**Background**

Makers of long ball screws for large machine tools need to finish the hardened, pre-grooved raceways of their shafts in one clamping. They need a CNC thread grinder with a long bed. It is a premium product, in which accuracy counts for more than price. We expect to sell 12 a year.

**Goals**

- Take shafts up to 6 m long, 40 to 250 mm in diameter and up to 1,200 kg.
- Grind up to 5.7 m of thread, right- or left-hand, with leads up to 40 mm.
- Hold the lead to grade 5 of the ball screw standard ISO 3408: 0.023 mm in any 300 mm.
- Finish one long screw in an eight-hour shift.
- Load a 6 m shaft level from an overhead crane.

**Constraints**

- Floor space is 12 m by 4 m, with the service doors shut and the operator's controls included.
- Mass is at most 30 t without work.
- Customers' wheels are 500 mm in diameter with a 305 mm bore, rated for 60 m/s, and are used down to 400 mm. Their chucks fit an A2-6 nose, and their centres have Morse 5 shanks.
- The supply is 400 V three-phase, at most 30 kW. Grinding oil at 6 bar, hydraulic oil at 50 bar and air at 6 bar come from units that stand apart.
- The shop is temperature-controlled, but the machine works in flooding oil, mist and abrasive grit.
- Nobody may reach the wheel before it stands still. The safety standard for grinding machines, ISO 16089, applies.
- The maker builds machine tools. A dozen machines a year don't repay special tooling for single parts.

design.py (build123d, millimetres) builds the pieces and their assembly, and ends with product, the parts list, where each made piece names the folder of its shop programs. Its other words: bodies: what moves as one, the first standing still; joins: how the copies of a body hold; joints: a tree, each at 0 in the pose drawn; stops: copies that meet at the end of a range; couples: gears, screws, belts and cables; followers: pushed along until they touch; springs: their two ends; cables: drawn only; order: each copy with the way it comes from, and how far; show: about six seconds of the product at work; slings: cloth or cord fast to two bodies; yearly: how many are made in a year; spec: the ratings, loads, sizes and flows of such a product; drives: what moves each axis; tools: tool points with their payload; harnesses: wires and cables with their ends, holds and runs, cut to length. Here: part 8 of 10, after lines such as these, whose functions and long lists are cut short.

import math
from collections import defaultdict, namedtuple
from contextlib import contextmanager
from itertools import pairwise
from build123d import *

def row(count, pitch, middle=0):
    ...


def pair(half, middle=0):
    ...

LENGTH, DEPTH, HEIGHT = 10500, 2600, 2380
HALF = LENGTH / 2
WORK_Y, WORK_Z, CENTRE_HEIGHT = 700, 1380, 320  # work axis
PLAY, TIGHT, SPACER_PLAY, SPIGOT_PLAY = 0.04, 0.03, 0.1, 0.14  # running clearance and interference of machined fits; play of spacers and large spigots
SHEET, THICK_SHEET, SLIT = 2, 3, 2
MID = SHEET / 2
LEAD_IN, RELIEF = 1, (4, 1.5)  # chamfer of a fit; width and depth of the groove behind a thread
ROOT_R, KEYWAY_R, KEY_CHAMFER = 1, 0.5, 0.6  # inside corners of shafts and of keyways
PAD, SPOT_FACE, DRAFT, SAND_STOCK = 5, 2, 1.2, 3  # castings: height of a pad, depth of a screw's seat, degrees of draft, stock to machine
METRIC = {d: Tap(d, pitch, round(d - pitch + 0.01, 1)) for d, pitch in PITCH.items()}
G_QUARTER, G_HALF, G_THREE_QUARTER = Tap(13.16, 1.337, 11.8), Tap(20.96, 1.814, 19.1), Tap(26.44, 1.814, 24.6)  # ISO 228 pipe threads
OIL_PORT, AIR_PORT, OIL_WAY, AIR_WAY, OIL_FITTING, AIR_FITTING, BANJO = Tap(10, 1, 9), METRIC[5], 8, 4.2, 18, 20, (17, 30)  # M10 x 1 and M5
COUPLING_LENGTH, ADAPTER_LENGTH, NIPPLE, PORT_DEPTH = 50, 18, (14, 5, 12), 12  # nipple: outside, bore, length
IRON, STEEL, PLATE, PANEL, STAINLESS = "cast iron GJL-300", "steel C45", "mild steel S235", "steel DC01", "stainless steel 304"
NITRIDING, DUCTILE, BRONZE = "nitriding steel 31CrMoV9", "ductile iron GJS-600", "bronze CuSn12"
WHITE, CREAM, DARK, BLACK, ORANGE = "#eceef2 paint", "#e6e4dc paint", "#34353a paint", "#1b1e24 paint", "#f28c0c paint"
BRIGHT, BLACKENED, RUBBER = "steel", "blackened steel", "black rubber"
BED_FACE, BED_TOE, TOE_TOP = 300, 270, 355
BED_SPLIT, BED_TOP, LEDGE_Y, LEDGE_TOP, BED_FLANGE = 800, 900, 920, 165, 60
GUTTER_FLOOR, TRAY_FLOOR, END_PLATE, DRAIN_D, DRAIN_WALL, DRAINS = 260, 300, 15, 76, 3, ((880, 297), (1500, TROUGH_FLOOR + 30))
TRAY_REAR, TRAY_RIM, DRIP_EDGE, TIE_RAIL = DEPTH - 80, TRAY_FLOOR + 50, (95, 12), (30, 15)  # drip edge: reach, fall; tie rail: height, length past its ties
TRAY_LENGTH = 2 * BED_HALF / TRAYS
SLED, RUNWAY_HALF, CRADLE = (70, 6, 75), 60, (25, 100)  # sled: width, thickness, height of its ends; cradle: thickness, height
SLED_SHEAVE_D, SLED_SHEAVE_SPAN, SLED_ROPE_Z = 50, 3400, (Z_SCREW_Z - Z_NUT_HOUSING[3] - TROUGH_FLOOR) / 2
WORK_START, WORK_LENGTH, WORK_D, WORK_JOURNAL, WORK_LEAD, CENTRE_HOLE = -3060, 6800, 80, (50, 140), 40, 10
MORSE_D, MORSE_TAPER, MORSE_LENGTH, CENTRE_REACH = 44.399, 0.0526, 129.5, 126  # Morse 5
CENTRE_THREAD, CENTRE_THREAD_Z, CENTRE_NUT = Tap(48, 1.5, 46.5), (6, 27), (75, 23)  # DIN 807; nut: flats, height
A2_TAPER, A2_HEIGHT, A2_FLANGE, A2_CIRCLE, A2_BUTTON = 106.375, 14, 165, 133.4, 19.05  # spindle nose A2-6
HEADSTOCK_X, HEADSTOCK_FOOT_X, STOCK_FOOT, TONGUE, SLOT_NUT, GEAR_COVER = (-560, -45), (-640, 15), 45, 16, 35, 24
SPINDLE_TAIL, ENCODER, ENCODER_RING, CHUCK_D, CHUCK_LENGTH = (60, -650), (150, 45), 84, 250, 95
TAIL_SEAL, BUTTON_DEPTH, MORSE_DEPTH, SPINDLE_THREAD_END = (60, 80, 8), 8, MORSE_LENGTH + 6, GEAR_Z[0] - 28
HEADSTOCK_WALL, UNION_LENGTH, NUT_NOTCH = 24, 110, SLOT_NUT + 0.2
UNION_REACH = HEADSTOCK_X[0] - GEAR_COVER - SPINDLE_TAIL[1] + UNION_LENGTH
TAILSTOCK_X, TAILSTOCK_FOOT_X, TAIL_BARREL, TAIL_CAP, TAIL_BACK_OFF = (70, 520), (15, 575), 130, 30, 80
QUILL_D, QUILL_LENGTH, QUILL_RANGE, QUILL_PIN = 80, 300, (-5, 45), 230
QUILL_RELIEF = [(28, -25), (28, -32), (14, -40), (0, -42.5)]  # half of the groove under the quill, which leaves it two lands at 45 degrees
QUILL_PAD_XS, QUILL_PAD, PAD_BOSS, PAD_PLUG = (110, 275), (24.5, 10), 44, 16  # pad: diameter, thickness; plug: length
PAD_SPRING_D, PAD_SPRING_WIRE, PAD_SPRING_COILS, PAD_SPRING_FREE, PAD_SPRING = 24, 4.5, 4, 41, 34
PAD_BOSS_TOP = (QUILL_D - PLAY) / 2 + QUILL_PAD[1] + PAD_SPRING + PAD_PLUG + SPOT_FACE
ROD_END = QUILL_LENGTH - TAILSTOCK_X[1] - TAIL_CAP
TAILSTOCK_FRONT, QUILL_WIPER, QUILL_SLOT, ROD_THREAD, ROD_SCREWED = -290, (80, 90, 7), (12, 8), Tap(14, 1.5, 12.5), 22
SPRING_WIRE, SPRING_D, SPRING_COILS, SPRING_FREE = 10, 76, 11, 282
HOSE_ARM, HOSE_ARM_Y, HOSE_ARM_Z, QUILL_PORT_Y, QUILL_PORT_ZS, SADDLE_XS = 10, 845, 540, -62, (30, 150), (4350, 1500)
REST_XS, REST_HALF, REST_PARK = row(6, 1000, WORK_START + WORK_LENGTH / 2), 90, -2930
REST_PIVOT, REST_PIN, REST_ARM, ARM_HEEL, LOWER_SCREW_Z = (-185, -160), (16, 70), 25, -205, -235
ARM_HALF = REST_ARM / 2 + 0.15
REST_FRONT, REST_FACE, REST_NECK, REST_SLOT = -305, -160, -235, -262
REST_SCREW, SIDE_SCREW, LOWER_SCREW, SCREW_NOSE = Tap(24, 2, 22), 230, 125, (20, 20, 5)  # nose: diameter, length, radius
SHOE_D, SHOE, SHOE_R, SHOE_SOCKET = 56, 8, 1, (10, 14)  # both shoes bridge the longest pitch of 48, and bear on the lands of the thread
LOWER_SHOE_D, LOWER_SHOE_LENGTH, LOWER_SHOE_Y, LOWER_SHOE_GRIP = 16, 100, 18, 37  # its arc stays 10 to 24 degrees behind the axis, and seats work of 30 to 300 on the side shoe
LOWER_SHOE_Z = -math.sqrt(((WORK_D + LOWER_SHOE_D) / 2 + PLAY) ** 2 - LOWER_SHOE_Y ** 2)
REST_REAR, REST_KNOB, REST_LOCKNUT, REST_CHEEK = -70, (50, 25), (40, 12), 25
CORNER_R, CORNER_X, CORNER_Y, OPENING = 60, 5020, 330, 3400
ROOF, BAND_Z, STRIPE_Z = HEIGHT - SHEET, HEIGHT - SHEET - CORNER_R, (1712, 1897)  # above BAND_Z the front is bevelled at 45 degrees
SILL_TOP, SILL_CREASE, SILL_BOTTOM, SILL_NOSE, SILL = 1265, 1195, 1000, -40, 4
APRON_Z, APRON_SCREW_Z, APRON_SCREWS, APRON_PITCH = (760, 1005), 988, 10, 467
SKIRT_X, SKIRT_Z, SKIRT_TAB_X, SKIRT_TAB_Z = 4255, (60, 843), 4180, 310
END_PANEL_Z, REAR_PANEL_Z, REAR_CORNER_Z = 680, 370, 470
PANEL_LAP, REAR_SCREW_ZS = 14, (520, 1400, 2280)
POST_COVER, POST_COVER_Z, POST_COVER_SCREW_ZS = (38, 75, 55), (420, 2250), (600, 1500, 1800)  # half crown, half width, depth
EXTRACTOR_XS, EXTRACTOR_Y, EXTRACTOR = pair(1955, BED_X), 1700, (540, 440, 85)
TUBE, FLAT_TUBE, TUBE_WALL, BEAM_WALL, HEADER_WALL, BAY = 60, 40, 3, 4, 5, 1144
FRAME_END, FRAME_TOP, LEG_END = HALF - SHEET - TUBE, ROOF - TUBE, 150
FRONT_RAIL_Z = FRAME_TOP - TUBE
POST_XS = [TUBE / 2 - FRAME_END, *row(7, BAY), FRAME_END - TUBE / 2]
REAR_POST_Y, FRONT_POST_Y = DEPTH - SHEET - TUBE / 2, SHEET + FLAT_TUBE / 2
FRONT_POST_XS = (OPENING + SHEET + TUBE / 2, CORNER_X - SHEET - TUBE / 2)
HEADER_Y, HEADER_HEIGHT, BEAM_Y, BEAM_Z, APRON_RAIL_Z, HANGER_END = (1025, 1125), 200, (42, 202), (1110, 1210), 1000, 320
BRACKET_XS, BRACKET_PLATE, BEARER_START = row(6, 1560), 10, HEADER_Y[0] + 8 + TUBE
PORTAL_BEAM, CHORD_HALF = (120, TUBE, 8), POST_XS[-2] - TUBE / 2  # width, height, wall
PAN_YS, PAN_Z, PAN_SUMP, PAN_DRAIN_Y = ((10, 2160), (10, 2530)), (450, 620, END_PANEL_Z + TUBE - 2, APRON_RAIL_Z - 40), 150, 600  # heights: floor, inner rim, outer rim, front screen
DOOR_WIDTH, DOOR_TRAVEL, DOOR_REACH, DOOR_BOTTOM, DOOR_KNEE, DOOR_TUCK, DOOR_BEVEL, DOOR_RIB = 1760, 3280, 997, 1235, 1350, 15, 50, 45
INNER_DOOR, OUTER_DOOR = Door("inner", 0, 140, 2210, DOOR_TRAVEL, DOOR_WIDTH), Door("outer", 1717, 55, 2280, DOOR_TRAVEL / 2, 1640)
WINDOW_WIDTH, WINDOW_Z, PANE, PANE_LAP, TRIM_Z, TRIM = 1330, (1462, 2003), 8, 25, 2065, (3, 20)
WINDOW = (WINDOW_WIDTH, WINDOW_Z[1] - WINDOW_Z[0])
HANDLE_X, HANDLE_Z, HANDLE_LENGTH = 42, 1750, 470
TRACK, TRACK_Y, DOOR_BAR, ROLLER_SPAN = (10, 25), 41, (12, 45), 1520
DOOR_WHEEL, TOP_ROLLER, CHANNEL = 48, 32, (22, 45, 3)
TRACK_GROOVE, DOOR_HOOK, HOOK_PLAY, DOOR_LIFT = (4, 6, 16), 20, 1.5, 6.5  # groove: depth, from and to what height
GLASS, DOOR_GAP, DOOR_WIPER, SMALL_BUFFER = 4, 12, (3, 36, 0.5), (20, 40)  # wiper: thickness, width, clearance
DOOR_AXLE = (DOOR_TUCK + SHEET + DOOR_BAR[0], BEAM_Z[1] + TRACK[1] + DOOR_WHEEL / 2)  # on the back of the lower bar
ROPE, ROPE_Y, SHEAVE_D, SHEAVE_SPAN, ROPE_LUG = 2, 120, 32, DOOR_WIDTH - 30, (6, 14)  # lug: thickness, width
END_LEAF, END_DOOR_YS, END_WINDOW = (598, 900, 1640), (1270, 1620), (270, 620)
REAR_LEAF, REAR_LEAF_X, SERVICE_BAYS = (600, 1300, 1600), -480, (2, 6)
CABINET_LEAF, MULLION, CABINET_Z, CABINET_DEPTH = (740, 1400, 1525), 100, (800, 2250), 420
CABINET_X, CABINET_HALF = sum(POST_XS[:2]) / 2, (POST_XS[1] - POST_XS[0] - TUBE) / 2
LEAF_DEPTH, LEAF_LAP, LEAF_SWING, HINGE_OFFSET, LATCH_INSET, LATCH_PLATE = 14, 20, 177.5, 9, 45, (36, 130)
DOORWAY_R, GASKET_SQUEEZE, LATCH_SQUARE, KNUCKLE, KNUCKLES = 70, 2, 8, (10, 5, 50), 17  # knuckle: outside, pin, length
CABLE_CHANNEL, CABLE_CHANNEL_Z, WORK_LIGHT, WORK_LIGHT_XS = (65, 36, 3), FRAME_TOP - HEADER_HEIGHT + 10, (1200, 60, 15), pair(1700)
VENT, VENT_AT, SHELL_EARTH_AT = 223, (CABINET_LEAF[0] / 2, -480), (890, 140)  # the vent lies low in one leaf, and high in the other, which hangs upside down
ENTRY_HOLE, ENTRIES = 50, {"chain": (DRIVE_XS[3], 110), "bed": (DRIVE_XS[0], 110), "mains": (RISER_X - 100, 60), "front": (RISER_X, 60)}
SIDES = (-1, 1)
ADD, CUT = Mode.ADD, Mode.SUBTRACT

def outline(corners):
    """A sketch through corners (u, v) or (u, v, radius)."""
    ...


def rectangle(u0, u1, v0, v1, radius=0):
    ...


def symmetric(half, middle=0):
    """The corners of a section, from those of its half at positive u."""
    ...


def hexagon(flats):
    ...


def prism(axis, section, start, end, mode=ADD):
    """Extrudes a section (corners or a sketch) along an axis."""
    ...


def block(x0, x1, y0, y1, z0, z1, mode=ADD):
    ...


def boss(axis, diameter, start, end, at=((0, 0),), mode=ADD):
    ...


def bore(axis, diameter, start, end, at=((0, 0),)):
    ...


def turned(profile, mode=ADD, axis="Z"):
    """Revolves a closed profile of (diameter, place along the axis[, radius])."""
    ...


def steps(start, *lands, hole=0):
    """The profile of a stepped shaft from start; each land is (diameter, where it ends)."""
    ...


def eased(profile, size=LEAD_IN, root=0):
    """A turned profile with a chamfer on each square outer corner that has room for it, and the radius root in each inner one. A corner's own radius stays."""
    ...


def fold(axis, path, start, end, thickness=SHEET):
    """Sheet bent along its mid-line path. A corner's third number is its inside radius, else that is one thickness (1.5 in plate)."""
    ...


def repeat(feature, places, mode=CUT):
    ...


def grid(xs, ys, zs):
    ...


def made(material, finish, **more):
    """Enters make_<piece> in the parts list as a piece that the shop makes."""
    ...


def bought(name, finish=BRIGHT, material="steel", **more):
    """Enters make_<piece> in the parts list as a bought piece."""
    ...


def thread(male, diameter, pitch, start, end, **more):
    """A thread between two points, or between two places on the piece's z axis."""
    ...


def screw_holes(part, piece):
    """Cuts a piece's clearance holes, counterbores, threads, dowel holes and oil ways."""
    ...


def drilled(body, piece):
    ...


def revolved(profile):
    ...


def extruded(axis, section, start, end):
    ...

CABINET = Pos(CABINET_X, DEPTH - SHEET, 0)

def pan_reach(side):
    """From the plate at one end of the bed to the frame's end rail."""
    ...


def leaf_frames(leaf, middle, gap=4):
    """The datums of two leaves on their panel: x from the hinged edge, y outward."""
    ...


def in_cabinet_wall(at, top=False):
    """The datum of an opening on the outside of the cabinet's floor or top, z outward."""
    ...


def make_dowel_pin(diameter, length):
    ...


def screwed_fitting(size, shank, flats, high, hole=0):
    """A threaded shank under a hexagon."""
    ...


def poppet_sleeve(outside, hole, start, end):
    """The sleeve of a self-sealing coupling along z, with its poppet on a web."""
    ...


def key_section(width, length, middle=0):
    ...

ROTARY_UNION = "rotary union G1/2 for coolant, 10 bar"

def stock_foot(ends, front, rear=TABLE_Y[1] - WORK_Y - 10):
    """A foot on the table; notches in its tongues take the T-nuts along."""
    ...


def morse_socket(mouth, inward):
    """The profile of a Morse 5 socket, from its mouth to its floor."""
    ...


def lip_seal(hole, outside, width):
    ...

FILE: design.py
@bought(ROTARY_UNION, "brass", "brass", grams=900)
def make_union_housing():
    with BuildPart() as part:
        turned(steps(20, (57, UNION_LENGTH), hole=13))
        bore("Z", 30 + 2 * PLAY, 20, 70 + PLAY)
        poppet_sleeve(20, 13, UNION_LENGTH - 14, UNION_LENGTH)
        screw_holes(part, "Union housing")
    return part.part


@bought(ROTARY_UNION, grams=300, threads=[thread(True, *G_HALF[:2], 0, -14)])
def make_union_rotor():
    return revolved(steps(-14, (G_HALF.d, 0), (30, 70), hole=13))


@made(PANEL, "zinc steel")
def make_union_stay():
    """Keeps the housing of the rotary union from turning."""
    foot, hand = THICK_SHEET / 2, UNION_REACH + THICK_SHEET / 2
    with BuildPart() as part:
        fold("X", [(130, foot), (90, foot), (90, hand), (9, hand)], -22, 22, THICK_SHEET)
        screw_holes(part, "Union stay")
    return part.part


@bought("long carbide-tipped centre, Morse 5, 60 degrees, with coolant bore", grams=2200)
def make_work_centre():
    cone = CENTRE_REACH - 20 / math.tan(math.radians(30))
    return revolved([(4, -MORSE_LENGTH), (MORSE_D - MORSE_TAPER * MORSE_LENGTH, -MORSE_LENGTH), (MORSE_D + 6 * MORSE_TAPER, 6), (40, 8), (40, cone), (4, CENTRE_REACH - 2 / math.tan(math.radians(30)))])


@bought("long carbide-tipped centre DIN 807, Morse 5, 60 degrees, with draw-off thread and coolant bore", grams=2300, threads=[thread(True, *CENTRE_THREAD[:2], *CENTRE_THREAD_Z)])
def make_tail_centre():
    cone, (start, end) = CENTRE_REACH - 20 / math.tan(math.radians(30)), CENTRE_THREAD_Z
    return revolved([(4, -MORSE_LENGTH), (MORSE_D - MORSE_TAPER * MORSE_LENGTH, -MORSE_LENGTH), (MORSE_D + start * MORSE_TAPER, start), (CENTRE_THREAD.d, start), (CENTRE_THREAD.d, end),
                     (40, end + 4), (40, cone), (4, CENTRE_REACH - 2 / math.tan(math.radians(30)))])


@bought("compensating three-jaw chuck 250, A2-6, for work between centres", grams=32000)
def make_chuck():
    grip = WORK_JOURNAL[0] / 2
    with BuildPart() as part:
        turned([(A2_TAPER, 0, 1.5 * ROOT_R), (CHUCK_D, 0), (CHUCK_D, CHUCK_LENGTH, 4), (60, CHUCK_LENGTH), (60, 16), (A2_TAPER - 16 / 4, 16)])
        jaw = extruded("X", [(34, CHUCK_LENGTH), (118, CHUCK_LENGTH), (118, 120), (85, 120), (85, 145), (55, 145), (55, 170), (grip, 170), (grip, 135)], -16, 16)
        repeat(jaw, [Rot(0, 0, 120 * k) for k in range(3)], ADD)
        bore("Z", A2_BUTTON + 0.5, 0, 8, [(0, A2_CIRCLE / 2)])
        screw_holes(part, "Chuck")
    return part.part


@bought("hardened ball screw blank 80 x 6800", grams=260000, prop=True)
def make_screw_blank():
    journal, length = WORK_JOURNAL
    mouth = 2 * CENTRE_HOLE * math.tan(math.radians(30))
    return revolved([(0, CENTRE_HOLE)] + steps(0, (journal, length), (WORK_D, WORK_LENGTH - length), (journal, WORK_LENGTH), hole=mouth) + [(0, WORK_LENGTH - CENTRE_HOLE)])


# ---- Tailstock
QUILL_CYLINDER = "hydraulic cylinder ISO 6020-2 40/18, stroke 56, front flange"


def tailstock_body():
    foot = STOCK_FOOT - CENTRE_HEIGHT
    with BuildPart() as part:
        stock_foot(TAILSTOCK_FOOT_X, TAILSTOCK_FRONT)
        boss("X", TAIL_BARREL, *TAILSTOCK_X)
        boss("Z", PAD_BOSS, 0, PAD_BOSS_TOP, [(x, 0) for x in QUILL_PAD_XS])
        prism("X", [(-210, foot), (60, foot), (60, -20), (-55, -20)], *TAILSTOCK_X)
        for x in pair(106, sum(TAILSTOCK_X) / 2):
            prism("X", [(-180, -CENTRE_HEIGHT), (38, -CENTRE_HEIGHT), (38, -70, 12), (-58, -70, 12), (-180, foot)], *pair(96, x), CUT)  # cored rooms
        bore("X", QUILL_D, *TAILSTOCK_X)
        bore("X", QUILL_WIPER[1], TAILSTOCK_X[0], TAILSTOCK_X[0] + QUILL_WIPER[2])
    return part.part


@made(IRON, CREAM)
def make_tailstock():
    with BuildPart() as part:
        add(tailstock_body())
        prism("X", symmetric(QUILL_RELIEF), *TAILSTOCK_X, CUT)
        screw_holes(part, "Tailstock")
    return part.part


@made(BRONZE, "bronze")
def make_quill_pad():
    return revolved(steps(0, QUILL_PAD))


@made("spring steel", BLACKENED)
def make_pad_spring():
    return revolved(steps(0, (PAD_SPRING_D, PAD_SPRING), hole=PAD_SPRING_D - 2 * PAD_SPRING_WIRE))


@bought("screw plug DIN 910 G3/4", "zinc steel", grams=120, threads=[thread(True, *G_THREE_QUARTER[:2], 0, -PAD_PLUG)])
def make_pad_plug():
    with BuildPart() as part:
        turned(steps(-PAD_PLUG, (G_THREE_QUARTER.d, 0), (32, 4)))
        prism("Z", hexagon(24), 4, 14)
    return part.part


@bought("draw-off nut DIN 807 M48 x 1.5", BLACKENED, grams=540, threads=[thread(False, *CENTRE_THREAD[:2], 0, CENTRE_NUT[1])])
def make_centre_nut():
    flats, high = CENTRE_NUT
    with BuildPart() as part:
        prism("Z", hexagon(flats), 0, high)
        bore("Z", CENTRE_THREAD.d, 0, high)
    return part.part


@bought("press-in wiper 80 x 90 x 7", RUBBER, "rubber NBR", grams=20)
def make_quill_wiper():
    return lip_seal(*QUILL_WIPER)


@bought("oil nipple M10 x 1", "zinc steel", grams=8, threads=[thread(True, *OIL_PORT[:2], 0, -8)])
def make_oil_nipple():
    with BuildPart() as part:
        add(screwed_fitting(OIL_PORT, 8, 11, 4))
        turned([(0, 4), (4.8, 4), (4.8, 8), (6.5, 8), (6.5, 12, 2), (0, 12)])
    return part.part


def quill_blank():
    """The cylinder's rod screws into its rear end."""
    passage = steps(QUILL_LENGTH, (ROD_THREAD.d, QUILL_LENGTH - ROD_SCREWED), (ROD_THREAD.core, MORSE_DEPTH))[1:-1]
    return revolved(eased([(QUILL_D - PLAY, 0), (QUILL_D - PLAY, QUILL_LENGTH)] + [(d, z, 0) for d, z in passage] + morse_socket(0, 1)[::-1], 1.5))


@made(NITRIDING, BRIGHT)
def make_quill():
    (forward, back), (width, depth) = QUILL_RANGE, QUILL_SLOT
    with BuildPart() as slot:
        with BuildSketch(Plane.YZ.offset(-QUILL_D / 2)):
            with Locations((0, QUILL_PIN - (forward + back) / 2)):
                SlotCenterToCenter(back - forward, width + PLAY, rotation=90)
        extrude(amount=depth)
        fillet(slot.edges().group_by(Axis.X)[-1], ROOT_R)
    with BuildPart() as part:
        add(quill_blank())
        add(slot.part, mode=CUT)
        screw_holes(part, "Quill")
    return part.part


@bought("hexagon screw with dog point DIN 561 M16x30", BLACKENED, grams=68, threads=[thread(True, *METRIC[16][:2], 0, -22)])
def make_quill_guide_screw():
    """Its head tightens on the barrel, and its point runs free in the quill's slot."""
    with BuildPart() as part:
        turned(steps(-30, (QUILL_SLOT[0], -22), (METRIC[16].d, 0)))
        prism("Z", hexagon(18), 0, 11)
    return part.part


@made("spring steel", BLACKENED)
def make_quill_spring():
    """Loads the centre with 2 kN; the barrel's bore guides it."""
    return revolved(steps(0, (SPRING_D, TAILSTOCK_X[1] - QUILL_LENGTH), hole=SPRING_D - 2 * SPRING_WIRE))


@made(STEEL, BLACKENED)
def make_tailstock_cap():
    with BuildPart() as part:
        turned(eased(steps(0, (TAIL_BARREL, TAIL_CAP), hole=30)))
        screw_holes(part, "Tailstock cap")
    return part.part


@bought(QUILL_CYLINDER, BLACK, grams=3400)
def make_quill_cylinder_case():
    with BuildPart() as part:
        block(-55, 55, -31.5, 31.5, 0, 10)
        turned(steps(-12, (30 - PLAY, 0), (50, 170)))
        for z in (10, 130):
            block(-31.5, 31.5, -31.5, 31.5, z, z + 40)
        boss("Z", 8, 50, 130, [p[:2] for p in grid(pair(21), pair(21), [0])])  # tie rods
        turned(steps(-12, (18 + 2 * PLAY, 47), (40, 133)), CUT)
        boss("Y", 22, QUILL_PORT_Y, -31.5, [(0, z) for z in QUILL_PORT_ZS])  # throttles
        bore("Y", NIPPLE[1], QUILL_PORT_Y, -20, [(0, z) for z in QUILL_PORT_ZS])
        screw_holes(part, "Quill cylinder case")
    return part.part


@bought(QUILL_CYLINDER, "chrome", grams=900, threads=[thread(True, 14, 1.5, ROD_END, ROD_END - 18)])
def make_quill_cylinder_rod():
    with BuildPart() as part:
        turned(steps(ROD_END - 18, (14, ROD_END), (18, 55), (40 - 2 * PLAY, 85)))
        for side in SIDES:
            block(side * 7.5, side * 10, -10, 10, ROD_END + 15, ROD_END + 45, CUT)  # spanner flats
    return part.part


# ---- Steady rests
def rest_casting():
    foot, (y, z) = STOCK_FOOT - CENTRE_HEIGHT, REST_PIVOT
    with BuildPart() as part:
        stock_foot(pair(REST_HALF), REST_FRONT + 25, REST_REAR)
        prism("X", [(REST_FRONT, foot), (REST_FACE, foot), (REST_FACE, 32, 10), (REST_NECK, 32), (REST_NECK, -60, 30), (REST_FRONT, -140, 30)], *pair(REST_PIN[1] / 2))
        prism("X", [(REST_SLOT, foot), (REST_FACE, foot), (REST_FACE, -115), (-215, -115, 15), (REST_SLOT, -170, 15)], *pair(ARM_HALF + PAD), CUT)
        for side in SIDES:
            block(side * ARM_HALF, side * (ARM_HALF + PAD), *pair(REST_CHEEK, y), *pair(REST_CHEEK, z))  # guides the arm
    return part.part


@made(IRON, CREAM, threads=[thread(False, *REST_SCREW[:2], (0, REST_NECK, 0), (0, REST_FACE, 0)),
                            thread(False, *REST_SCREW[:2], (0, REST_FRONT, LOWER_SCREW_Z), (0, REST_SLOT, LOWER_SCREW_Z))])
def make_rest_body():
    return drilled(rest_casting(), "Rest body")


def rest_arm_section():
    (y, z), radius = REST_PIVOT, LOWER_SHOE_D / 2
    (front, rear), neck, chin = pair(radius, LOWER_SHOE_Y), LOWER_SHOE_Y - 12, LOWER_SHOE_Z - radius - LOWER_SHOE_GRIP
    apex, flank = LOWER_SHOE_Z - radius * math.sqrt(2), radius - 1.5
    vee = [(rear, apex + flank), (LOWER_SHOE_Y + flank, apex + flank), (LOWER_SHOE_Y, apex), (LOWER_SHOE_Y - flank, apex + flank), (front, apex + flank)]
    return [(ARM_HEEL, -268, 3), (ARM_HEEL + 25, -268, 3), (y + 30, z - 22, 15), (neck, z + 20, 20), (neck, chin, 5), (rear, chin), *vee, (front, apex),
            (neck - REST_ARM, apex - 22, 15), (neck - REST_ARM, z + 50, 15), (y + 30, z + 20, 40), (ARM_HEEL, z + 20, 18)]


@made(STEEL, BLACKENED)
def make_rest_arm():
    """A bell crank: the lower screw pushes its heel, and the V in its tip lifts the shoe under the work."""
    return drilled(extruded("X", rest_arm_section(), *pair(REST_ARM / 2)), "Rest arm")


@bought("ISO2338 16x70")
def make_rest_pin():
    return make_dowel_pin(*REST_PIN)


def rest_screw(length, tip):
    knob, thick = REST_KNOB
    outside = steps(-length - thick, (knob, -length), (REST_SCREW.d - 2 * RELIEF[1], RELIEF[0] - length), (REST_SCREW.d, 0))
    return revolved(eased(outside[:-1] + tip, root=ROOT_R))


@made(STEEL, BLACKENED, threads=[thread(False, *REST_SCREW[:2], 0, REST_LOCKNUT[1])])
def make_rest_locknut():
    """Knurled; run up against the body, it locks the screw at the finished size of the work."""
    return revolved(eased(steps(0, REST_LOCKNUT, hole=REST_SCREW.d), 0.5))


@made(STEEL, BLACKENED, threads=[thread(True, *REST_SCREW[:2], 0, RELIEF[0] - SIDE_SCREW)])
def make_side_rest_screw():
    socket, depth = SHOE_SOCKET
    return rest_screw(SIDE_SCREW, [(socket, 0), (socket, -depth, 0), (0, -depth)])


@made(STEEL, BLACKENED, threads=[thread(True, *REST_SCREW[:2], 0, RELIEF[0] - LOWER_SCREW)])
def make_lower_rest_screw():
    nose, length, radius = SCREW_NOSE
    return rest_screw(LOWER_SCREW, [(nose, (REST_SCREW.d - nose) / 2), (nose, length, radius), (0, length)])


@made(BRONZE, "bronze")
def make_rest_shoe():
    """A disc, so that it lies across a whole pitch at every angle of its screw."""
    return revolved(eased(steps(2 - SHOE_SOCKET[1], (SHOE_SOCKET[0] + TIGHT, 0))[:-1] + [(SHOE_D, 0), (SHOE_D, SHOE, SHOE_R), (0, SHOE)], 0.5))


@made(BRONZE, "bronze")
def make_lower_shoe():
    """Lies along the work, and carries it on two lands or more."""
    return drilled(revolved(eased(steps(-LOWER_SHOE_LENGTH / 2, (LOWER_SHOE_D, LOWER_SHOE_LENGTH / 2)))), "Lower shoe")


# ---- Enclosure frame
def tube_section(width, height, wall):
    with BuildSketch() as sketch:
        RectangleRounded(width, height, 2 * wall)
        RectangleRounded(width - 2 * wall, height - 2 * wall, wall, mode=CUT)
    return sketch.sketch


def tube(piece, length, width=TUBE, height=TUBE, wall=TUBE_WALL):
    """A sawn length of hollow section along z."""
    with BuildPart() as part:
        prism("Z", tube_section(width, height, wall), 0, length)
        screw_holes(part, piece)
    return part.part


def roof_tube(piece, rear, *section):
    """Reaches from the front to the rear; its front end is mitred under the roof's bevel."""
    with BuildPart() as part:
        add(tube(piece, rear - SHEET, *section))
        prism("X", [(-TUBE, -TUBE / 2), (TUBE, -TUBE / 2), (TUBE, 1.5 * TUBE)], *pair(2 * TUBE), CUT)
    return part.part


@made(PLATE, WHITE)
def make_rear_top_rail():
    return tube("Rear top rail", 2 * FRAME_END)


@made(PLATE, WHITE)
def make_rear_post():
    return tube("Rear post", FRAME_TOP - LEG_END)


@made(PANEL, WHITE)
def make_post_cover():
    """A hat section on the inside of the rear wall, which keeps the spray from the laps of the panels."""
    crown, half, depth = POST_COVER
    with BuildPart() as part:
        fold("Z", symmetric([(half, depth), (crown, depth), (crown, MID)]), *POST_COVER_Z)
        screw_holes(part, "Post cover")
    return part.part


@made(PLATE, WHITE)
def make_rear_bearer():
    return tube("Rear bearer", DEPTH - SHEET - BEARER_START)


@made(PLATE, WHITE)
def make_header():
    return tube("Header", 2 * FRAME_END, HEADER_Y[1] - HEADER_Y[0], HEADER_HEIGHT, HEADER_WALL)


@made(PLATE, WHITE)
def make_cross_bearer():
    return roof_tube("Cross bearer", DEPTH - SHEET)


@made(PLATE, WHITE)
def make_portal_beam():
    """Doubles the bearer at each side of the doorway, from which the header hangs."""
    return roof_tube("Portal beam", REAR_POST_Y - TUBE / 2, *PORTAL_BEAM)

@made(PLATE, WHITE)
def make_header_chord():
    """Welded along the header over the doorway, it makes one beam with it."""
    return tube("Header chord", 2 * CHORD_HALF, wall=HEADER_WALL)


@made(PLATE, WHITE)
def make_front_top_rail():
    return tube("Front top rail", FRAME_END - OPENING - SHEET, FLAT_TUBE)


@made(PLATE, WHITE)
def make_front_post():
    return tube("Front post", FRONT_RAIL_Z - BEAM_Z[0], TUBE, FLAT_TUBE)


@made(PLATE, WHITE)
def make_end_post():
    return tube("End post", ROOF - LEG_END)


@made(PLATE, WHITE)
def make_end_rail():
    return tube("End rail", DEPTH - 2 * CORNER_Y - TUBE)


@made(PLATE, WHITE)
def make_end_leg():
    return tube("End leg", END_PANEL_Z - LEG_END)


@made(PLATE, WHITE)
def make_sill_tie():
    return tube("Sill tie", CORNER_Y + TUBE / 2 - BEAM_Y[0])


@made(PLATE, WHITE)
def make_sill_beam():
    return tube("Sill beam", 2 * FRAME_END, BEAM_Y[1] - BEAM_Y[0], BEAM_Z[1] - BEAM_Z[0], BEAM_WALL)


@made(PLATE, WHITE)
def make_apron_rail():
    return tube("Apron rail", 2 * FRAME_END, FLAT_TUBE)


@made(PLATE, WHITE)
def make_skirt_hanger():
    return tube("Skirt hanger", APRON_RAIL_Z - TUBE / 2 - HANGER_END, TUBE, FLAT_TUBE)


def channel_section():
    deep, high, wall = CHANNEL
    return [(0, -wall), (0, high - wall), (-deep, high - wall), (-deep, high - 2 * wall), (-wall, high - 2 * wall), (-wall, 0), (-deep, 0), (-deep, -wall)]


@made(PLATE, WHITE)
def make_door_channel():
    """The top rollers run on its lower flange, at z = 0."""
    return drilled(extruded("X", channel_section(), -FRAME_END, FRAME_END), "Door channel")


def cable_channel_section():
    wide, high, wall = CABLE_CHANNEL
    return [(0, 0), (wide, 0), (wide, high), (wide - wall, high), (wide - wall, wall), (wall, wall), (wall, high), (0, high)]


@made(PLATE, WHITE)
def make_cable_channel():
    """Carries the cables along the back of the header"""
    return extruded("X", cable_channel_section(), -CORNER_X, CORNER_X)


def track_section():
    half, (depth, low, high) = TRACK[0] / 2, TRACK_GROOVE
    return [(-half, 0), (half, 0), (half, low), (half - depth, low), (half - depth, high), (half, high), (half, TRACK[1]), (-half, TRACK[1])]


@made(PLATE, BRIGHT)
def make_door_track():
    """The door's hook runs in the groove of its rear side."""
    return extruded("X", track_section(), -FRAME_END, FRAME_END)


@made(PLATE, WHITE)
def make_sill_bracket():
    half = BRACKET_PLATE / 2
    back, front, top = BED_FACE - half, SHEET + FLAT_TUBE + half, BEAM_Z[0] - half
    with BuildPart() as part:
        fold("X", [(back, APRON_Z[0]), (back, BED_TOP - 10), (BEAM_Y[1] - 12, top), (front, top), (front, APRON_RAIL_Z - 20)], -60, 60, BRACKET_PLATE)
        screw_holes(part, "Sill bracket")
    return part.part


def tube_insert(flange, depth):
    """A plug that is driven into the end of a frame tube, along z."""
    prism("Z", rectangle(*pair(TUBE / 2), *pair(TUBE / 2), 2 * TUBE_WALL), -flange, 0)
    half = (TUBE + TIGHT) / 2 - TUBE_WALL
    prism("Z", rectangle(*pair(half), *pair(half), TUBE_WALL), 0, depth)


@bought("levelling foot M16 x 150, base 80, with threaded insert for tube 60 x 3", "zinc steel", grams=850)
def make_levelling_foot():
    with BuildPart() as part:
        tube_insert(6, 40)
        turned([(0, -LEG_END), (80, -LEG_END), (80, 8 - LEG_END), (30, 20 - LEG_END), (16, 20 - LEG_END), (16, 0), (0, 0)])
        prism("Z", hexagon(24), 20 - LEG_END, 30 - LEG_END)
        prism("Z", hexagon(24), -19, -6)
    return part.part


@bought("ribbed end plug for tube 60 x 3", "black plastic", "LDPE", grams=25)
def make_mast_plug():
    with BuildPart() as part:
        tube_insert(5, 20)
        prism("Z", rectangle(*pair(TUBE / 2 - 5), *pair(TUBE / 2 - 5), 1), 0, 20, CUT)
    return part.part


@made(STAINLESS, "stainless steel")
def make_splash_apron():
    """Leads the oil from the doors over the rim of the bed, and down into its channel."""
    face, edge, ledge = BEAM_Y[1] + THICK_SHEET / 2, BED_FACE + 18, BED_TOP + 4
    with BuildPart() as part:
        fold("X", [(face, BEAM_Z[1] - 10), (face, BEAM_Z[0]), (BED_FACE + 3, ledge), (edge, ledge)], *pair(TRAY_LENGTH / 2), THICK_SHEET)
        fold("X", [(edge, ledge), (edge + 8, ledge), (edge + 8, ledge - 18)], *pair(TRAY_LENGTH / 2 - 55), THICK_SHEET)  # the lip stops short of the channel's ends
        screw_holes(part, "Splash apron")
    return part.part


def pan_path(side):
    (floor, inner, outer, _), mid = PAN_Z, THICK_SHEET / 2
    return [(mid, inner), (mid, floor), (PAN_SUMP, floor, 3 * THICK_SHEET), (pan_reach(side) - mid, END_PANEL_Z), (pan_reach(side) - mid, outer)]


def end_pan(side, piece):
    with BuildPart() as part:
        fold("Y", pan_path(side), *PAN_YS[side > 0], THICK_SHEET)
        block(0, THICK_SHEET, PAN_YS[0][0], BED_FACE, PAN_Z[1], PAN_Z[3])  # closes the gap between apron and bed
        bore("Z", DRAIN_D - 2 * DRAIN_WALL, *pair(THICK_SHEET, PAN_Z[0]), [(PAN_SUMP / 2, PAN_DRAIN_Y)])
        handed(part, side, piece)
    return part.part


def pan_cheek(side):
    (floor, _, outer, _), reach = PAN_Z, pan_reach(side)
    corners = ((0, outer), (0, floor - THICK_SHEET), (PAN_SUMP, floor - THICK_SHEET), (reach, END_PANEL_Z - THICK_SHEET), (reach, outer))
    return extruded("Y", [(side * x, z) for x, z in corners], *pair(THICK_SHEET / 2))


@made(PANEL, WHITE)
def make_left_pan():
    return end_pan(-1, "Left pan")


@made(PANEL, WHITE)
def make_right_pan():
    return end_pan(1, "Right pan")


@made(PANEL, WHITE)
def make_left_pan_cheek():
    return pan_cheek(-1)


@made(PANEL, WHITE)
def make_right_pan_cheek():
    return pan_cheek(1)


# ---- Front skin; a handed piece is drawn for the right and mirrored for the left
def handed(part, side, piece):
    if side < 0:
        mirror(part.part, Plane.YZ, mode=Mode.REPLACE)
    screw_holes(part, piece)


@made(PANEL, WHITE)
def make_front_panel():
    half, depth = (CORNER_X - OPENING) / 2 - MID, SHEET + FLAT_TUBE
    with BuildPart() as part:
        fold("Z", [(-half, depth), (-half, MID), (half, MID), (half, depth)], SILL_TOP + 1, BAND_Z - 1)
        for side in SIDES:
            block(side * (half - 3 * MID), side * (half + MID), 0, depth, FRONT_RAIL_Z - 1, BAND_Z, CUT)  # the returns end under the top rail
        screw_holes(part, "Front panel")
    return part.part


@made("acrylic", "#26252a plastic")
def make_inlay_strip():
    return extruded("Y", rectangle(*pair((CORNER_X - OPENING) / 2 - 4), *STRIPE_Z), -THICK_SHEET, 0)


def front_corner(side, piece):
    """Round the roll its top edge climbs with the roof's bevel."""
    edge = CORNER_X - HALF
    slope = [Pos(-CORNER_R, CORNER_R, CORNER_R * (1 - math.cos(math.radians(angle)))) * Rot(0, 0, angle) * (Plane.YZ * outline(rectangle(*pair(10, -CORNER_R), BAND_Z - 1, HEIGHT)))
             for angle in row(7, 15, 45)]
    with BuildPart() as part:
        fold("Z", [(edge + MID, SHEET + FLAT_TUBE), (edge + MID, MID), (-MID, MID, CORNER_R - SHEET), (-MID, CORNER_Y - 1)], SKIRT_Z[1] + 3, ROOF - 1)
        block(edge, edge + 2 * SHEET, 0, CORNER_Y, 0, SILL_TOP + 1, CUT)  # the return ends above the sill
        block(edge, edge + 2 * SHEET, 0, CORNER_Y, FRONT_RAIL_Z - 1, ROOF, CUT)  # and under the top rail
        block(edge, -CORNER_R, 0, CORNER_Y, BAND_Z - 1, ROOF, CUT)
        loft(slope, ruled=True, mode=CUT)
        handed(part, side, piece)
    return part.part


@made(PANEL, WHITE)
def make_left_front_corner():
    return front_corner(-1, "Left front corner")


@made(PANEL, WHITE)
def make_right_front_corner():
    return front_corner(1, "Right front corner")


def skirt_path(edge, depth):
    return [(edge - HALF + MID, depth), (edge - HALF + MID, MID), (-MID, MID, CORNER_R - SHEET), (-MID, CORNER_Y - 1)]


@made(PANEL, WHITE)
def make_left_skirt():
    with BuildPart() as part:
        fold("Z", skirt_path(SKIRT_TAB_X, SHEET + FLAT_TUBE), *SKIRT_Z)
        for heights in ((0, SKIRT_TAB_Z), (APRON_Z[0] - 2, SKIRT_Z[1])):
            block(-HALF, SKIRT_X + 2 - HALF, 0, CORNER_Y, *heights, CUT)
        handed(part, -1, "Left skirt")
    return part.part


@made(PANEL, WHITE)
def make_right_skirt():
    with BuildPart() as part:
        fold("Z", skirt_path(SKIRT_X, BED_TOE - 2), *SKIRT_Z)
        handed(part, 1, "Right skirt")
    return part.part


def apron(side, piece):
    half = SKIRT_X / 2 - 0.5
    with BuildPart() as part:
        fold("X", [(MID, APRON_Z[1]), (MID, APRON_Z[0] + MID), (FLAT_TUBE, APRON_Z[0] + MID)], -half, half)
        if side < 0:
            block(half - 80, half, 0, FLAT_TUBE, APRON_Z[0], APRON_Z[0] + 2 * SHEET, CUT)  # passes the skirt's hanger
        handed(part, side, piece)
    return part.part


@made(PANEL, WHITE)
def make_left_apron():
    return apron(-1, "Left apron")


@made(PANEL, WHITE)
def make_right_apron():
    return apron(1, "Right apron")


@made(PANEL, WHITE)
def make_apron_filler():
    with BuildPart() as part:
        block(*pair((CORNER_X - SKIRT_X) / 2 - 1), 0, SHEET, SKIRT_Z[1] + 3, APRON_RAIL_Z + TUBE / 2)
        screw_holes(part, "Apron filler")
    return part.part


def sill(side, piece):
    half, mid = CORNER_X / 4 - 0.5, SILL / 2
    nose, top, foot = SILL_NOSE + mid, SILL_TOP - mid, BEAM_Z[1] + mid
    with BuildPart() as part:
        fold("X", [(-5, SILL_BOTTOM + mid), (nose, SILL_BOTTOM + mid), (nose, SILL_CREASE), (-3, top), (40, top), (40, foot), (66, foot)], -half, half, SILL)
        for x in FRONT_POST_XS if side else ():
            block(*pair(TUBE / 2 + 2, x - 3 * CORNER_X / 4), 1, 70, BEAM_Z[1], SILL_TOP, CUT)  # passes the posts
        handed(part, side, piece)
    return part.part


@made(PANEL, WHITE)
def make_middle_sill():
    return sill(0, "Middle sill")


@made(PANEL, WHITE)
def make_left_sill():
    return sill(-1, "Left sill")


@made(PANEL, WHITE)
def make_right_sill():
    return sill(1, "Right sill")


# ---- End and rear walls: x along the wall, y outward
def wall_panel(piece, width, bottom, leaf=None, frames=(), rear=True):
    """A rear panel reaches past the middle of its posts, and has flanges between them; the lower one drips into the chain tray."""
    half = width / 2 + (PANEL_LAP if rear else -1)
    with BuildPart() as part:
        block(-half, half, -SHEET, 0, bottom + 2 * SHEET * rear, ROOF - 2 * SHEET * rear)
        if rear:
            fold("X", [(-40, ROOF - MID), (-MID, ROOF - MID), (-MID, bottom + MID), (-DRIP_EDGE[0], bottom + MID - DRIP_EDGE[1])], *pair((width - TUBE) / 2 - 3))
        if leaf:
            repeat(extruded("Y", rectangle(LEAF_LAP, leaf[0] - LEAF_LAP, *pair(leaf[1] / 2 - LEAF_LAP), DOORWAY_R), -SHEET, 0), frames)
        screw_holes(part, piece)
    return part.part


@made(PANEL, WHITE)
def make_left_end_panel():
    return wall_panel("Left end panel", DEPTH - 2 * CORNER_Y, END_PANEL_Z, END_LEAF, leaf_frames(END_LEAF, END_DOOR_YS[0] - DEPTH / 2), False)


@made(PANEL, WHITE)
def make_right_end_panel():
    return wall_panel("Right end panel", DEPTH - 2 * CORNER_Y, END_PANEL_Z, END_LEAF, leaf_frames(END_LEAF, DEPTH / 2 - END_DOOR_YS[1]), False)


@made(PANEL, WHITE)
def make_rear_panel():
    return wall_panel("Rear panel", BAY, REAR_PANEL_Z)


@made(PANEL, WHITE)
def make_service_panel():
    return wall_panel("Service panel", BAY, REAR_PANEL_Z, REAR_LEAF, [Pos(REAR_LEAF_X, 0, REAR_LEAF[2])])


@made(PANEL, WHITE)
def make_wide_rear_panel():
    return wall_panel("Wide rear panel", POST_XS[1] - POST_XS[0], REAR_PANEL_Z)


@made(PANEL, WHITE)
def make_cabinet_panel():
    return wall_panel("Cabinet panel", POST_XS[1] - POST_XS[0], REAR_PANEL_Z, CABINET_LEAF, leaf_frames(CABINET_LEAF, 0, MULLION))


def rear_corner(side, piece):
    with BuildPart() as part:
        fold("Z", [(POST_XS[-1] - PANEL_LAP - HALF, -side * MID), (-MID, -side * MID, CORNER_R - SHEET), (-MID, 1 - CORNER_Y)], REAR_CORNER_Z, ROOF)
        handed(part, side, piece)
    return part.part


@made(PANEL, WHITE)
def make_left_rear_corner():
    return rear_corner(-1, "Left rear corner")


@made(PANEL, WHITE)
def make_right_rear_corner():
    return rear_corner(1, "Right rear corner")


@made(PANEL, WHITE)
def make_cabinet_shell():
    """Floor, back and top of the electrical cabinet in the left rear bay"""
    low, high = CABINET_Z[0] + MID, CABINET_Z[1] - MID
    with BuildPart() as part:
        fold("X", [(0, low), (MID - CABINET_DEPTH, low), (MID - CABINET_DEPTH, high), (0, high)], *pair(CABINET_HALF - SHEET))
        entries = [*map(in_cabinet_wall, ENTRIES.values()), in_cabinet_wall(ENTRIES["front"], True)]
        repeat(revolved(steps(-SHEET, (ENTRY_HOLE, 0))), [CABINET.inverse() * entry for entry in entries])
        screw_holes(part, "Cabinet shell")
    return part.part


@made(PANEL, WHITE)
def make_cabinet_side():
    with BuildPart() as part:
        prism("X", rectangle(-CABINET_DEPTH, 0, *CABINET_Z), -MID, MID)
        screw_holes(part, "Cabinet side")
    return part.part


def pan(x0, x1, z0, z1, face, rim):
    """A sheet whose outside lies at y = face, with four flanges that reach to y = rim."""
    floor = face + math.copysign(MID, rim - face)
    fold("Z", [(x0 + MID, rim), (x0 + MID, floor), (x1 - MID, floor), (x1 - MID, rim)], z0 + 2 * SHEET, z1 - 2 * SHEET)
    fold("X", [(rim, z0 + MID), (floor, z0 + MID), (floor, z1 - MID), (rim, z1 - MID)], x0 + 2 * SHEET + 0.5, x1 - 2 * SHEET - 0.5)


def hinged_leaf(leaf, window=None):
    width, height, _ = leaf
    with BuildPart() as part:
        pan(0, width, -height / 2, height / 2, LEAF_DEPTH, 0)
        bore("Y", 22.5, 0, LEAF_DEPTH, [(width - LATCH_INSET, 0)])
        if window:
            prism("Y", rectangle(*pair(window[0] / 2, width / 2), *pair(window[1] / 2), 10), 0, LEAF_DEPTH, CUT)
    return part.part


@made(PANEL, "#3c3b38 paint")
def make_end_leaf():
    return hinged_leaf(END_LEAF, END_WINDOW)


@made(PANEL, WHITE)
def make_rear_leaf():
    return hinged_leaf(REAR_LEAF)


@made(PANEL, WHITE)
def make_cabinet_leaf():
    """The cabinet breathes the air of the shop through its doors, and is shut toward the grinding room"""
    with BuildPart() as part:
        add(hinged_leaf(CABINET_LEAF))
        prism("Y", rectangle(*pair(VENT / 2, VENT_AT[0]), *pair(VENT / 2, VENT_AT[1]), 2), 0, LEAF_DEPTH, CUT)
    return part.part


def pane_outline(width, height):
    """It laps the window from inside."""
    return rectangle(*pair(width / 2 + PANE_LAP), *pair(height / 2 + PANE_LAP), 10)


@made("PC", "clear")
def make_end_pane():
    return extruded("Y", pane_outline(*END_WINDOW), -PANE, 0)


HINGE = "weld-on continuous hinge 850, pin 5"
LATCH = "clip-in quarter-turn latch 22 with long plate, wing knob, detent and self-locking key cylinder"


@bought(HINGE, WHITE, grams=680)
def make_hinge_pin_half():
    outside, pin, length = KNUCKLE
    with BuildPart() as part:
        boss("Z", pin, *pair(KNUCKLES * length / 2))
        block(-20, MID, -HINGE_OFFSET, SHEET - HINGE_OFFSET, *pair(KNUCKLES * length / 2))
        for z in row(KNUCKLES, length)[::2]:
            boss("Z", outside, *pair(length / 2, z))
            block(-MID, MID, -HINGE_OFFSET, 0, *pair(length / 2, z))
    return part.part


@bought(HINGE, WHITE, grams=330)
def make_hinge_eye_half():
    outside, pin, length = KNUCKLE
    with BuildPart() as part:
        block(HINGE_OFFSET - SHEET, HINGE_OFFSET, 1 - HINGE_OFFSET, MID, *pair(KNUCKLES * length / 2))
        for z in row(KNUCKLES, length)[1::2]:
            boss("Z", outside, *pair(length / 2 - PLAY, z))
            block(0, HINGE_OFFSET, -MID, MID, *pair(length / 2 - PLAY, z))
        bore("Z", pin + 2 * PLAY, *pair(KNUCKLES * length / 2))
    return part.part


@bought(LATCH, "chrome", "PA6", grams=30)
def make_latch_barrel():
    with BuildPart() as part:
        turned([(0, -12), (17, -12), (17, 0), (20, 0), (20, -8), (22, -8), (23.5, -SHEET - PLAY), (22, -SHEET - PLAY), (22, 4), (0, 4)])
        prism("Z", key_section(*LATCH_PLATE), 0, 4)
        bore("Z", 12 + 2 * PLAY, -12, 4)
    return part.part


@bought(LATCH, "chrome", "zinc", grams=60)
def make_latch_knob():
    cam = -LEAF_DEPTH - SHEET - PLAY
    with BuildPart() as part:
        turned(steps(cam, (16, -12 - PLAY), (12, 4 + PLAY), (24, 10)))
        prism("Z", key_section(12, 100), 10, 23)
        boss("Z", 20, 10, 24)  # lock cylinder: without the key the knob does not turn
        block(-1, 1, -4, 4, 12, 24, CUT)
        block(*pair(LATCH_SQUARE + TIGHT), *pair(LATCH_SQUARE + TIGHT), cam - 4, cam)
    return part.part


@bought("latch cam 40 with ramps, square 8", "zinc steel", grams=28)
def make_latch_cam():
    face = -LEAF_DEPTH - SHEET - PLAY
    with BuildPart() as part:
        prism("Z", rectangle(-10, 40, -10, 10, 6), face - 4, face)
        block(*pair(LATCH_SQUARE), *pair(LATCH_SQUARE), face - 4, face, CUT)
        for side in SIDES:
            prism("X", [(side * 2, face), (side * 10, face), (side * 10, face - GASKET_SQUEEZE)], 14, 40, CUT)
    return part.part


# ---- Sliding doors
def door_skin(door, piece):
    with BuildPart() as part:
        fold("X", [(DOOR_TUCK + MID, DOOR_BOTTOM), (DOOR_TUCK + MID, DOOR_BOTTOM + 50), (MID, DOOR_KNEE), (MID, door.top - DOOR_BEVEL), (DOOR_BEVEL, door.top - MID),
                   (DOOR_REACH - door.y, door.top - MID)], *pair(DOOR_WIDTH / 2))
        prism("Y", rectangle(*pair(WINDOW_WIDTH / 2), *WINDOW_Z, 5), 0, SHEET, CUT)
        screw_holes(part, piece)
    return part.part


@made(PANEL, BLACK)
def make_left_inner_door():
    return door_skin(INNER_DOOR, "Left inner door")


@made(PANEL, BLACK)
def make_right_inner_door():
    return door_skin(INNER_DOOR, "Right inner door")


@made(PANEL, BLACK)
def make_outer_door():
    return door_skin(OUTER_DOOR, "Outer door")


def door_rib(door, inner, under):
    """It reaches back to y = inner and down to z = under."""
    back, top, low, bevel = DOOR_REACH - door.y - DOOR_BAR[0], door.top - SHEET, DOOR_BOTTOM + 55, DOOR_BEVEL / 2
    return extruded("X", [(DOOR_TUCK + SHEET, low), (SHEET, DOOR_KNEE + 2), (SHEET, door.top - DOOR_BEVEL - 1), (DOOR_BEVEL + 1, top), (back, top), (back, under),
                          (inner + bevel, under), (inner, under - bevel), (inner, low)], *pair(THICK_SHEET / 2))


@made(PANEL, BLACK)
def make_inner_door_rib():
    return door_rib(INNER_DOOR, SHEET + DOOR_RIB, INNER_DOOR.top - SHEET - DOOR_RIB)


@made(PANEL, BLACK)
def make_outer_door_rib():
    """It closes the step to the inner door."""
    return door_rib(OUTER_DOOR, INNER_DOOR.y - OUTER_DOOR.y - DOOR_GAP, INNER_DOOR.top + DOOR_GAP)


@made(PLATE, BLACK)
def make_rope_lug():
    """Takes the swaged ends of the door's rope"""
    thick, wide = ROPE_LUG
    with BuildPart() as part:
        prism("X", rectangle(-wide / 2, INNER_DOOR.y + DOOR_AXLE[0] - ROPE_Y, *pair(wide / 2), 2), *pair(thick / 2))
        bore("X", 3 * ROPE, *pair(thick / 2))
    return part.part


def rope_sheave(d, groove, stud):
    rim = d + 3 * ROPE
    return revolved([*steps(-stud, (METRIC[8].d, 0), (14, groove - 5), (rim, groove - 3))[:-1], *((d - ROPE, z) for z in pair(ROPE / 2, groove)), *steps(groove + 3, (rim, groove + 5))[1:]])


@bought("wire rope sheave 32 on a ball bearing, stud M8", "zinc steel", grams=90, threads=[thread(True, *METRIC[8][:2], 0, -11)])
def make_rope_sheave():
    return rope_sheave(SHEAVE_D, ROPE_Y - OUTER_DOOR.y - DOOR_AXLE[0], 11)


@bought("wire rope sheave 50 on a sealed ball bearing, stud M8", "zinc steel", grams=170, threads=[thread(True, *METRIC[8][:2], 0, -5.5)])
def make_sled_sheave():
    return rope_sheave(SLED_SHEAVE_D, SLED_ROPE_Z - SLED[1] - PLAY, 5.5)


def rope_anchor(eye, head):
    with BuildPart() as part:
        boss("Z", METRIC[8].d, -6, 0)
        prism("Z", hexagon(13), 0, eye + head)
        bore("X", ROPE, -8, 8, [(0, eye)])
    return part.part


@bought("cross-hole wire rope clamp 2 mm on a post, stud M8", "zinc steel", grams=55, threads=[thread(True, *METRIC[8][:2], 0, -6)])
def make_rope_anchor():
    return rope_anchor(DOOR_AXLE[1] - SHEAVE_D / 2 - BEAM_Z[1], 10)


@bought("cross-hole wire rope clamp 2 mm, stud M8", "zinc steel", grams=25, threads=[thread(True, *METRIC[8][:2], 0, -6)])
def make_sled_anchor():
    return rope_anchor(SLED_ROPE_Z, 6)


@made("rubber NBR", RUBBER)
def make_door_wiper():
    """Strips the oil from the inner door"""
    thick, wide, clear = DOOR_WIPER
    lip, top, back, bevel = INNER_DOOR.y - OUTER_DOOR.y - clear, INNER_DOOR.top + clear, DOOR_REACH - OUTER_DOOR.y - 2 * DOOR_BAR[0], DOOR_BEVEL - 1
    low, high = TRIM_Z - TRIM[1], TRIM_Z + TRIM[1] / 2 + 1
    edge = [(lip, DOOR_KNEE), (lip, low), (lip - TRIM[0], low), (lip - TRIM[0], high), (lip, high), (lip, top - bevel), (lip + bevel, top), (back, top)]
    root = [(back, top + wide), (lip + wide, top + wide), (lip - wide, top - wide), (lip - wide, DOOR_KNEE)]
    return extruded("X", edge + root, *pair(thick / 2))


@made(PLATE, BLACK)
def make_door_bar():
    """Stiffens an edge of the door and takes two rollers"""
    return drilled(extruded("X", rectangle(*pair(DOOR_BAR[1] / 2), -DOOR_BAR[0], 0), *pair(DOOR_WIDTH / 2)), "Door bar")


def door_hook_section():
    """Up from the axle, and back from the lower bar."""
    (depth, low, high), foot = TRACK_GROOVE, BEAM_Z[1] - DOOR_AXLE[1]
    behind, bridge, sole, toe = TRACK_Y - DOOR_AXLE[0] + TRACK[0] / 2, foot + TRACK[1] + 2 * HOOK_PLAY, foot + low + HOOK_PLAY, foot + high - HOOK_PLAY
    tip, leg, back = behind - depth + 0.5, behind + 2, behind + 8
    return [(bridge, 0), (12, 0), (12, TRACK[0]), (bridge + 10, TRACK[0], 3.5), (bridge + 10, back, 2), (sole, back, 2), (sole, tip), (toe, tip), (toe, leg, 3.5), (bridge, leg, 3.5)]


@made(PLATE, BLACKENED)
def make_door_hook():
    """Reaches over the track into its groove, so that no blow lifts the door off"""
    return drilled(extruded("X", door_hook_section(), *pair(DOOR_HOOK / 2)), "Door hook")


@bought("grooved door wheel 60 on ball bearings, groove 10, stud M12", grams=330, threads=[thread(True, 12, 1.75, 0, -11)])
def make_door_wheel():
    near, far = pair(TRACK[0] / 2 + 0.1, TRACK_Y - DOOR_TUCK - SHEET - DOOR_BAR[0])
    return revolved(steps(-11, (12, 0), (20, 2), (60, near), (DOOR_WHEEL - 2 * PLAY, far), (60, 22)))


@bought("stud track roller 32 x 14, M12", grams=110, threads=[thread(True, 12, 1.75, 0, -11)])
def make_track_roller():
    return revolved(steps(-11, (12, 0), (20, 5), (TOP_ROLLER, 19)))


@bought("rubber-sleeved steel stop pin 20 x 40 with stud M10", RUBBER, grams=65, threads=[thread(True, *METRIC[10][:2], 0, -12)])
def make_small_buffer():
    """Is struck from the side, so it has a steel core"""
    return revolved(steps(-12, (METRIC[10].d, 0), SMALL_BUFFER))


@made("PC", "clear")
def make_door_pane():
    """It is bonded behind the skin, so that a blow from inside presses it on to its lap."""
    return extruded("Y", pane_outline(*WINDOW), 0, PANE)


@made("soda-lime glass", "clear")
def make_door_glass():
    """Laminated to the polycarbonate, it keeps oil and grit off it"""
    return extruded("Y", pane_outline(*WINDOW), 0, GLASS)


@made("aluminium 6063-T6", "aluminium")
def make_inner_door_trim():
    return extruded("X", rectangle(-TRIM[0], 0, *pair(TRIM[1] / 2)), *pair(INNER_DOOR.trim / 2 - 1))


@made("aluminium 6063-T6", "aluminium")
def make_outer_door_trim():
    return extruded("X", rectangle(-TRIM[0], 0, *pair(TRIM[1] / 2)), *pair(OUTER_DOOR.trim / 2 - 1))


@bought("bow handle 470, M8", "#e0282a paint", "aluminium", grams=620)
def make_door_handle():
    half = HANDLE_LENGTH / 2
    upper = [(-48, half - 60, 30), (-12, half - 16), (0, half - 16), (0, half + 16), (-16, half + 16, 10), (-68, half - 50, 50)]
    with BuildPart() as part:
        prism("X", upper + [(c[0], -c[1], *c[2:]) for c in reversed(upper)], -13, 13)
        screw_holes(part, "Door handle")
    return part.part


# ---- Roof
def middle_roof(piece, side):
    """Its front flange hides the ends of the bearers."""
    with BuildPart() as part:
        block(1 - BAY, BAY - 1, BEARER_START, DEPTH, -SHEET, 0)
        fold("X", [(HEADER_Y[0] + MID, BAND_Z - HEIGHT), (HEADER_Y[0] + MID, -MID), (BEARER_START, -MID)], *(end * (BAY - (46 if end == side else 1)) for end in SIDES))
        if side:
            bore("Z", 300, -SHEET, 0, [(EXTRACTOR_XS[side > 0] - 2 * side * BAY, EXTRACTOR_Y)])
        screw_holes(part, piece)
    return part.part


@made(PANEL, WHITE)
def make_left_roof():
    return middle_roof("Left roof", -1)


@made(PANEL, WHITE)
def make_middle_roof():
    return middle_roof("Middle roof", 0)


@made(PANEL, WHITE)
def make_right_roof():
    return middle_roof("Right roof", 1)
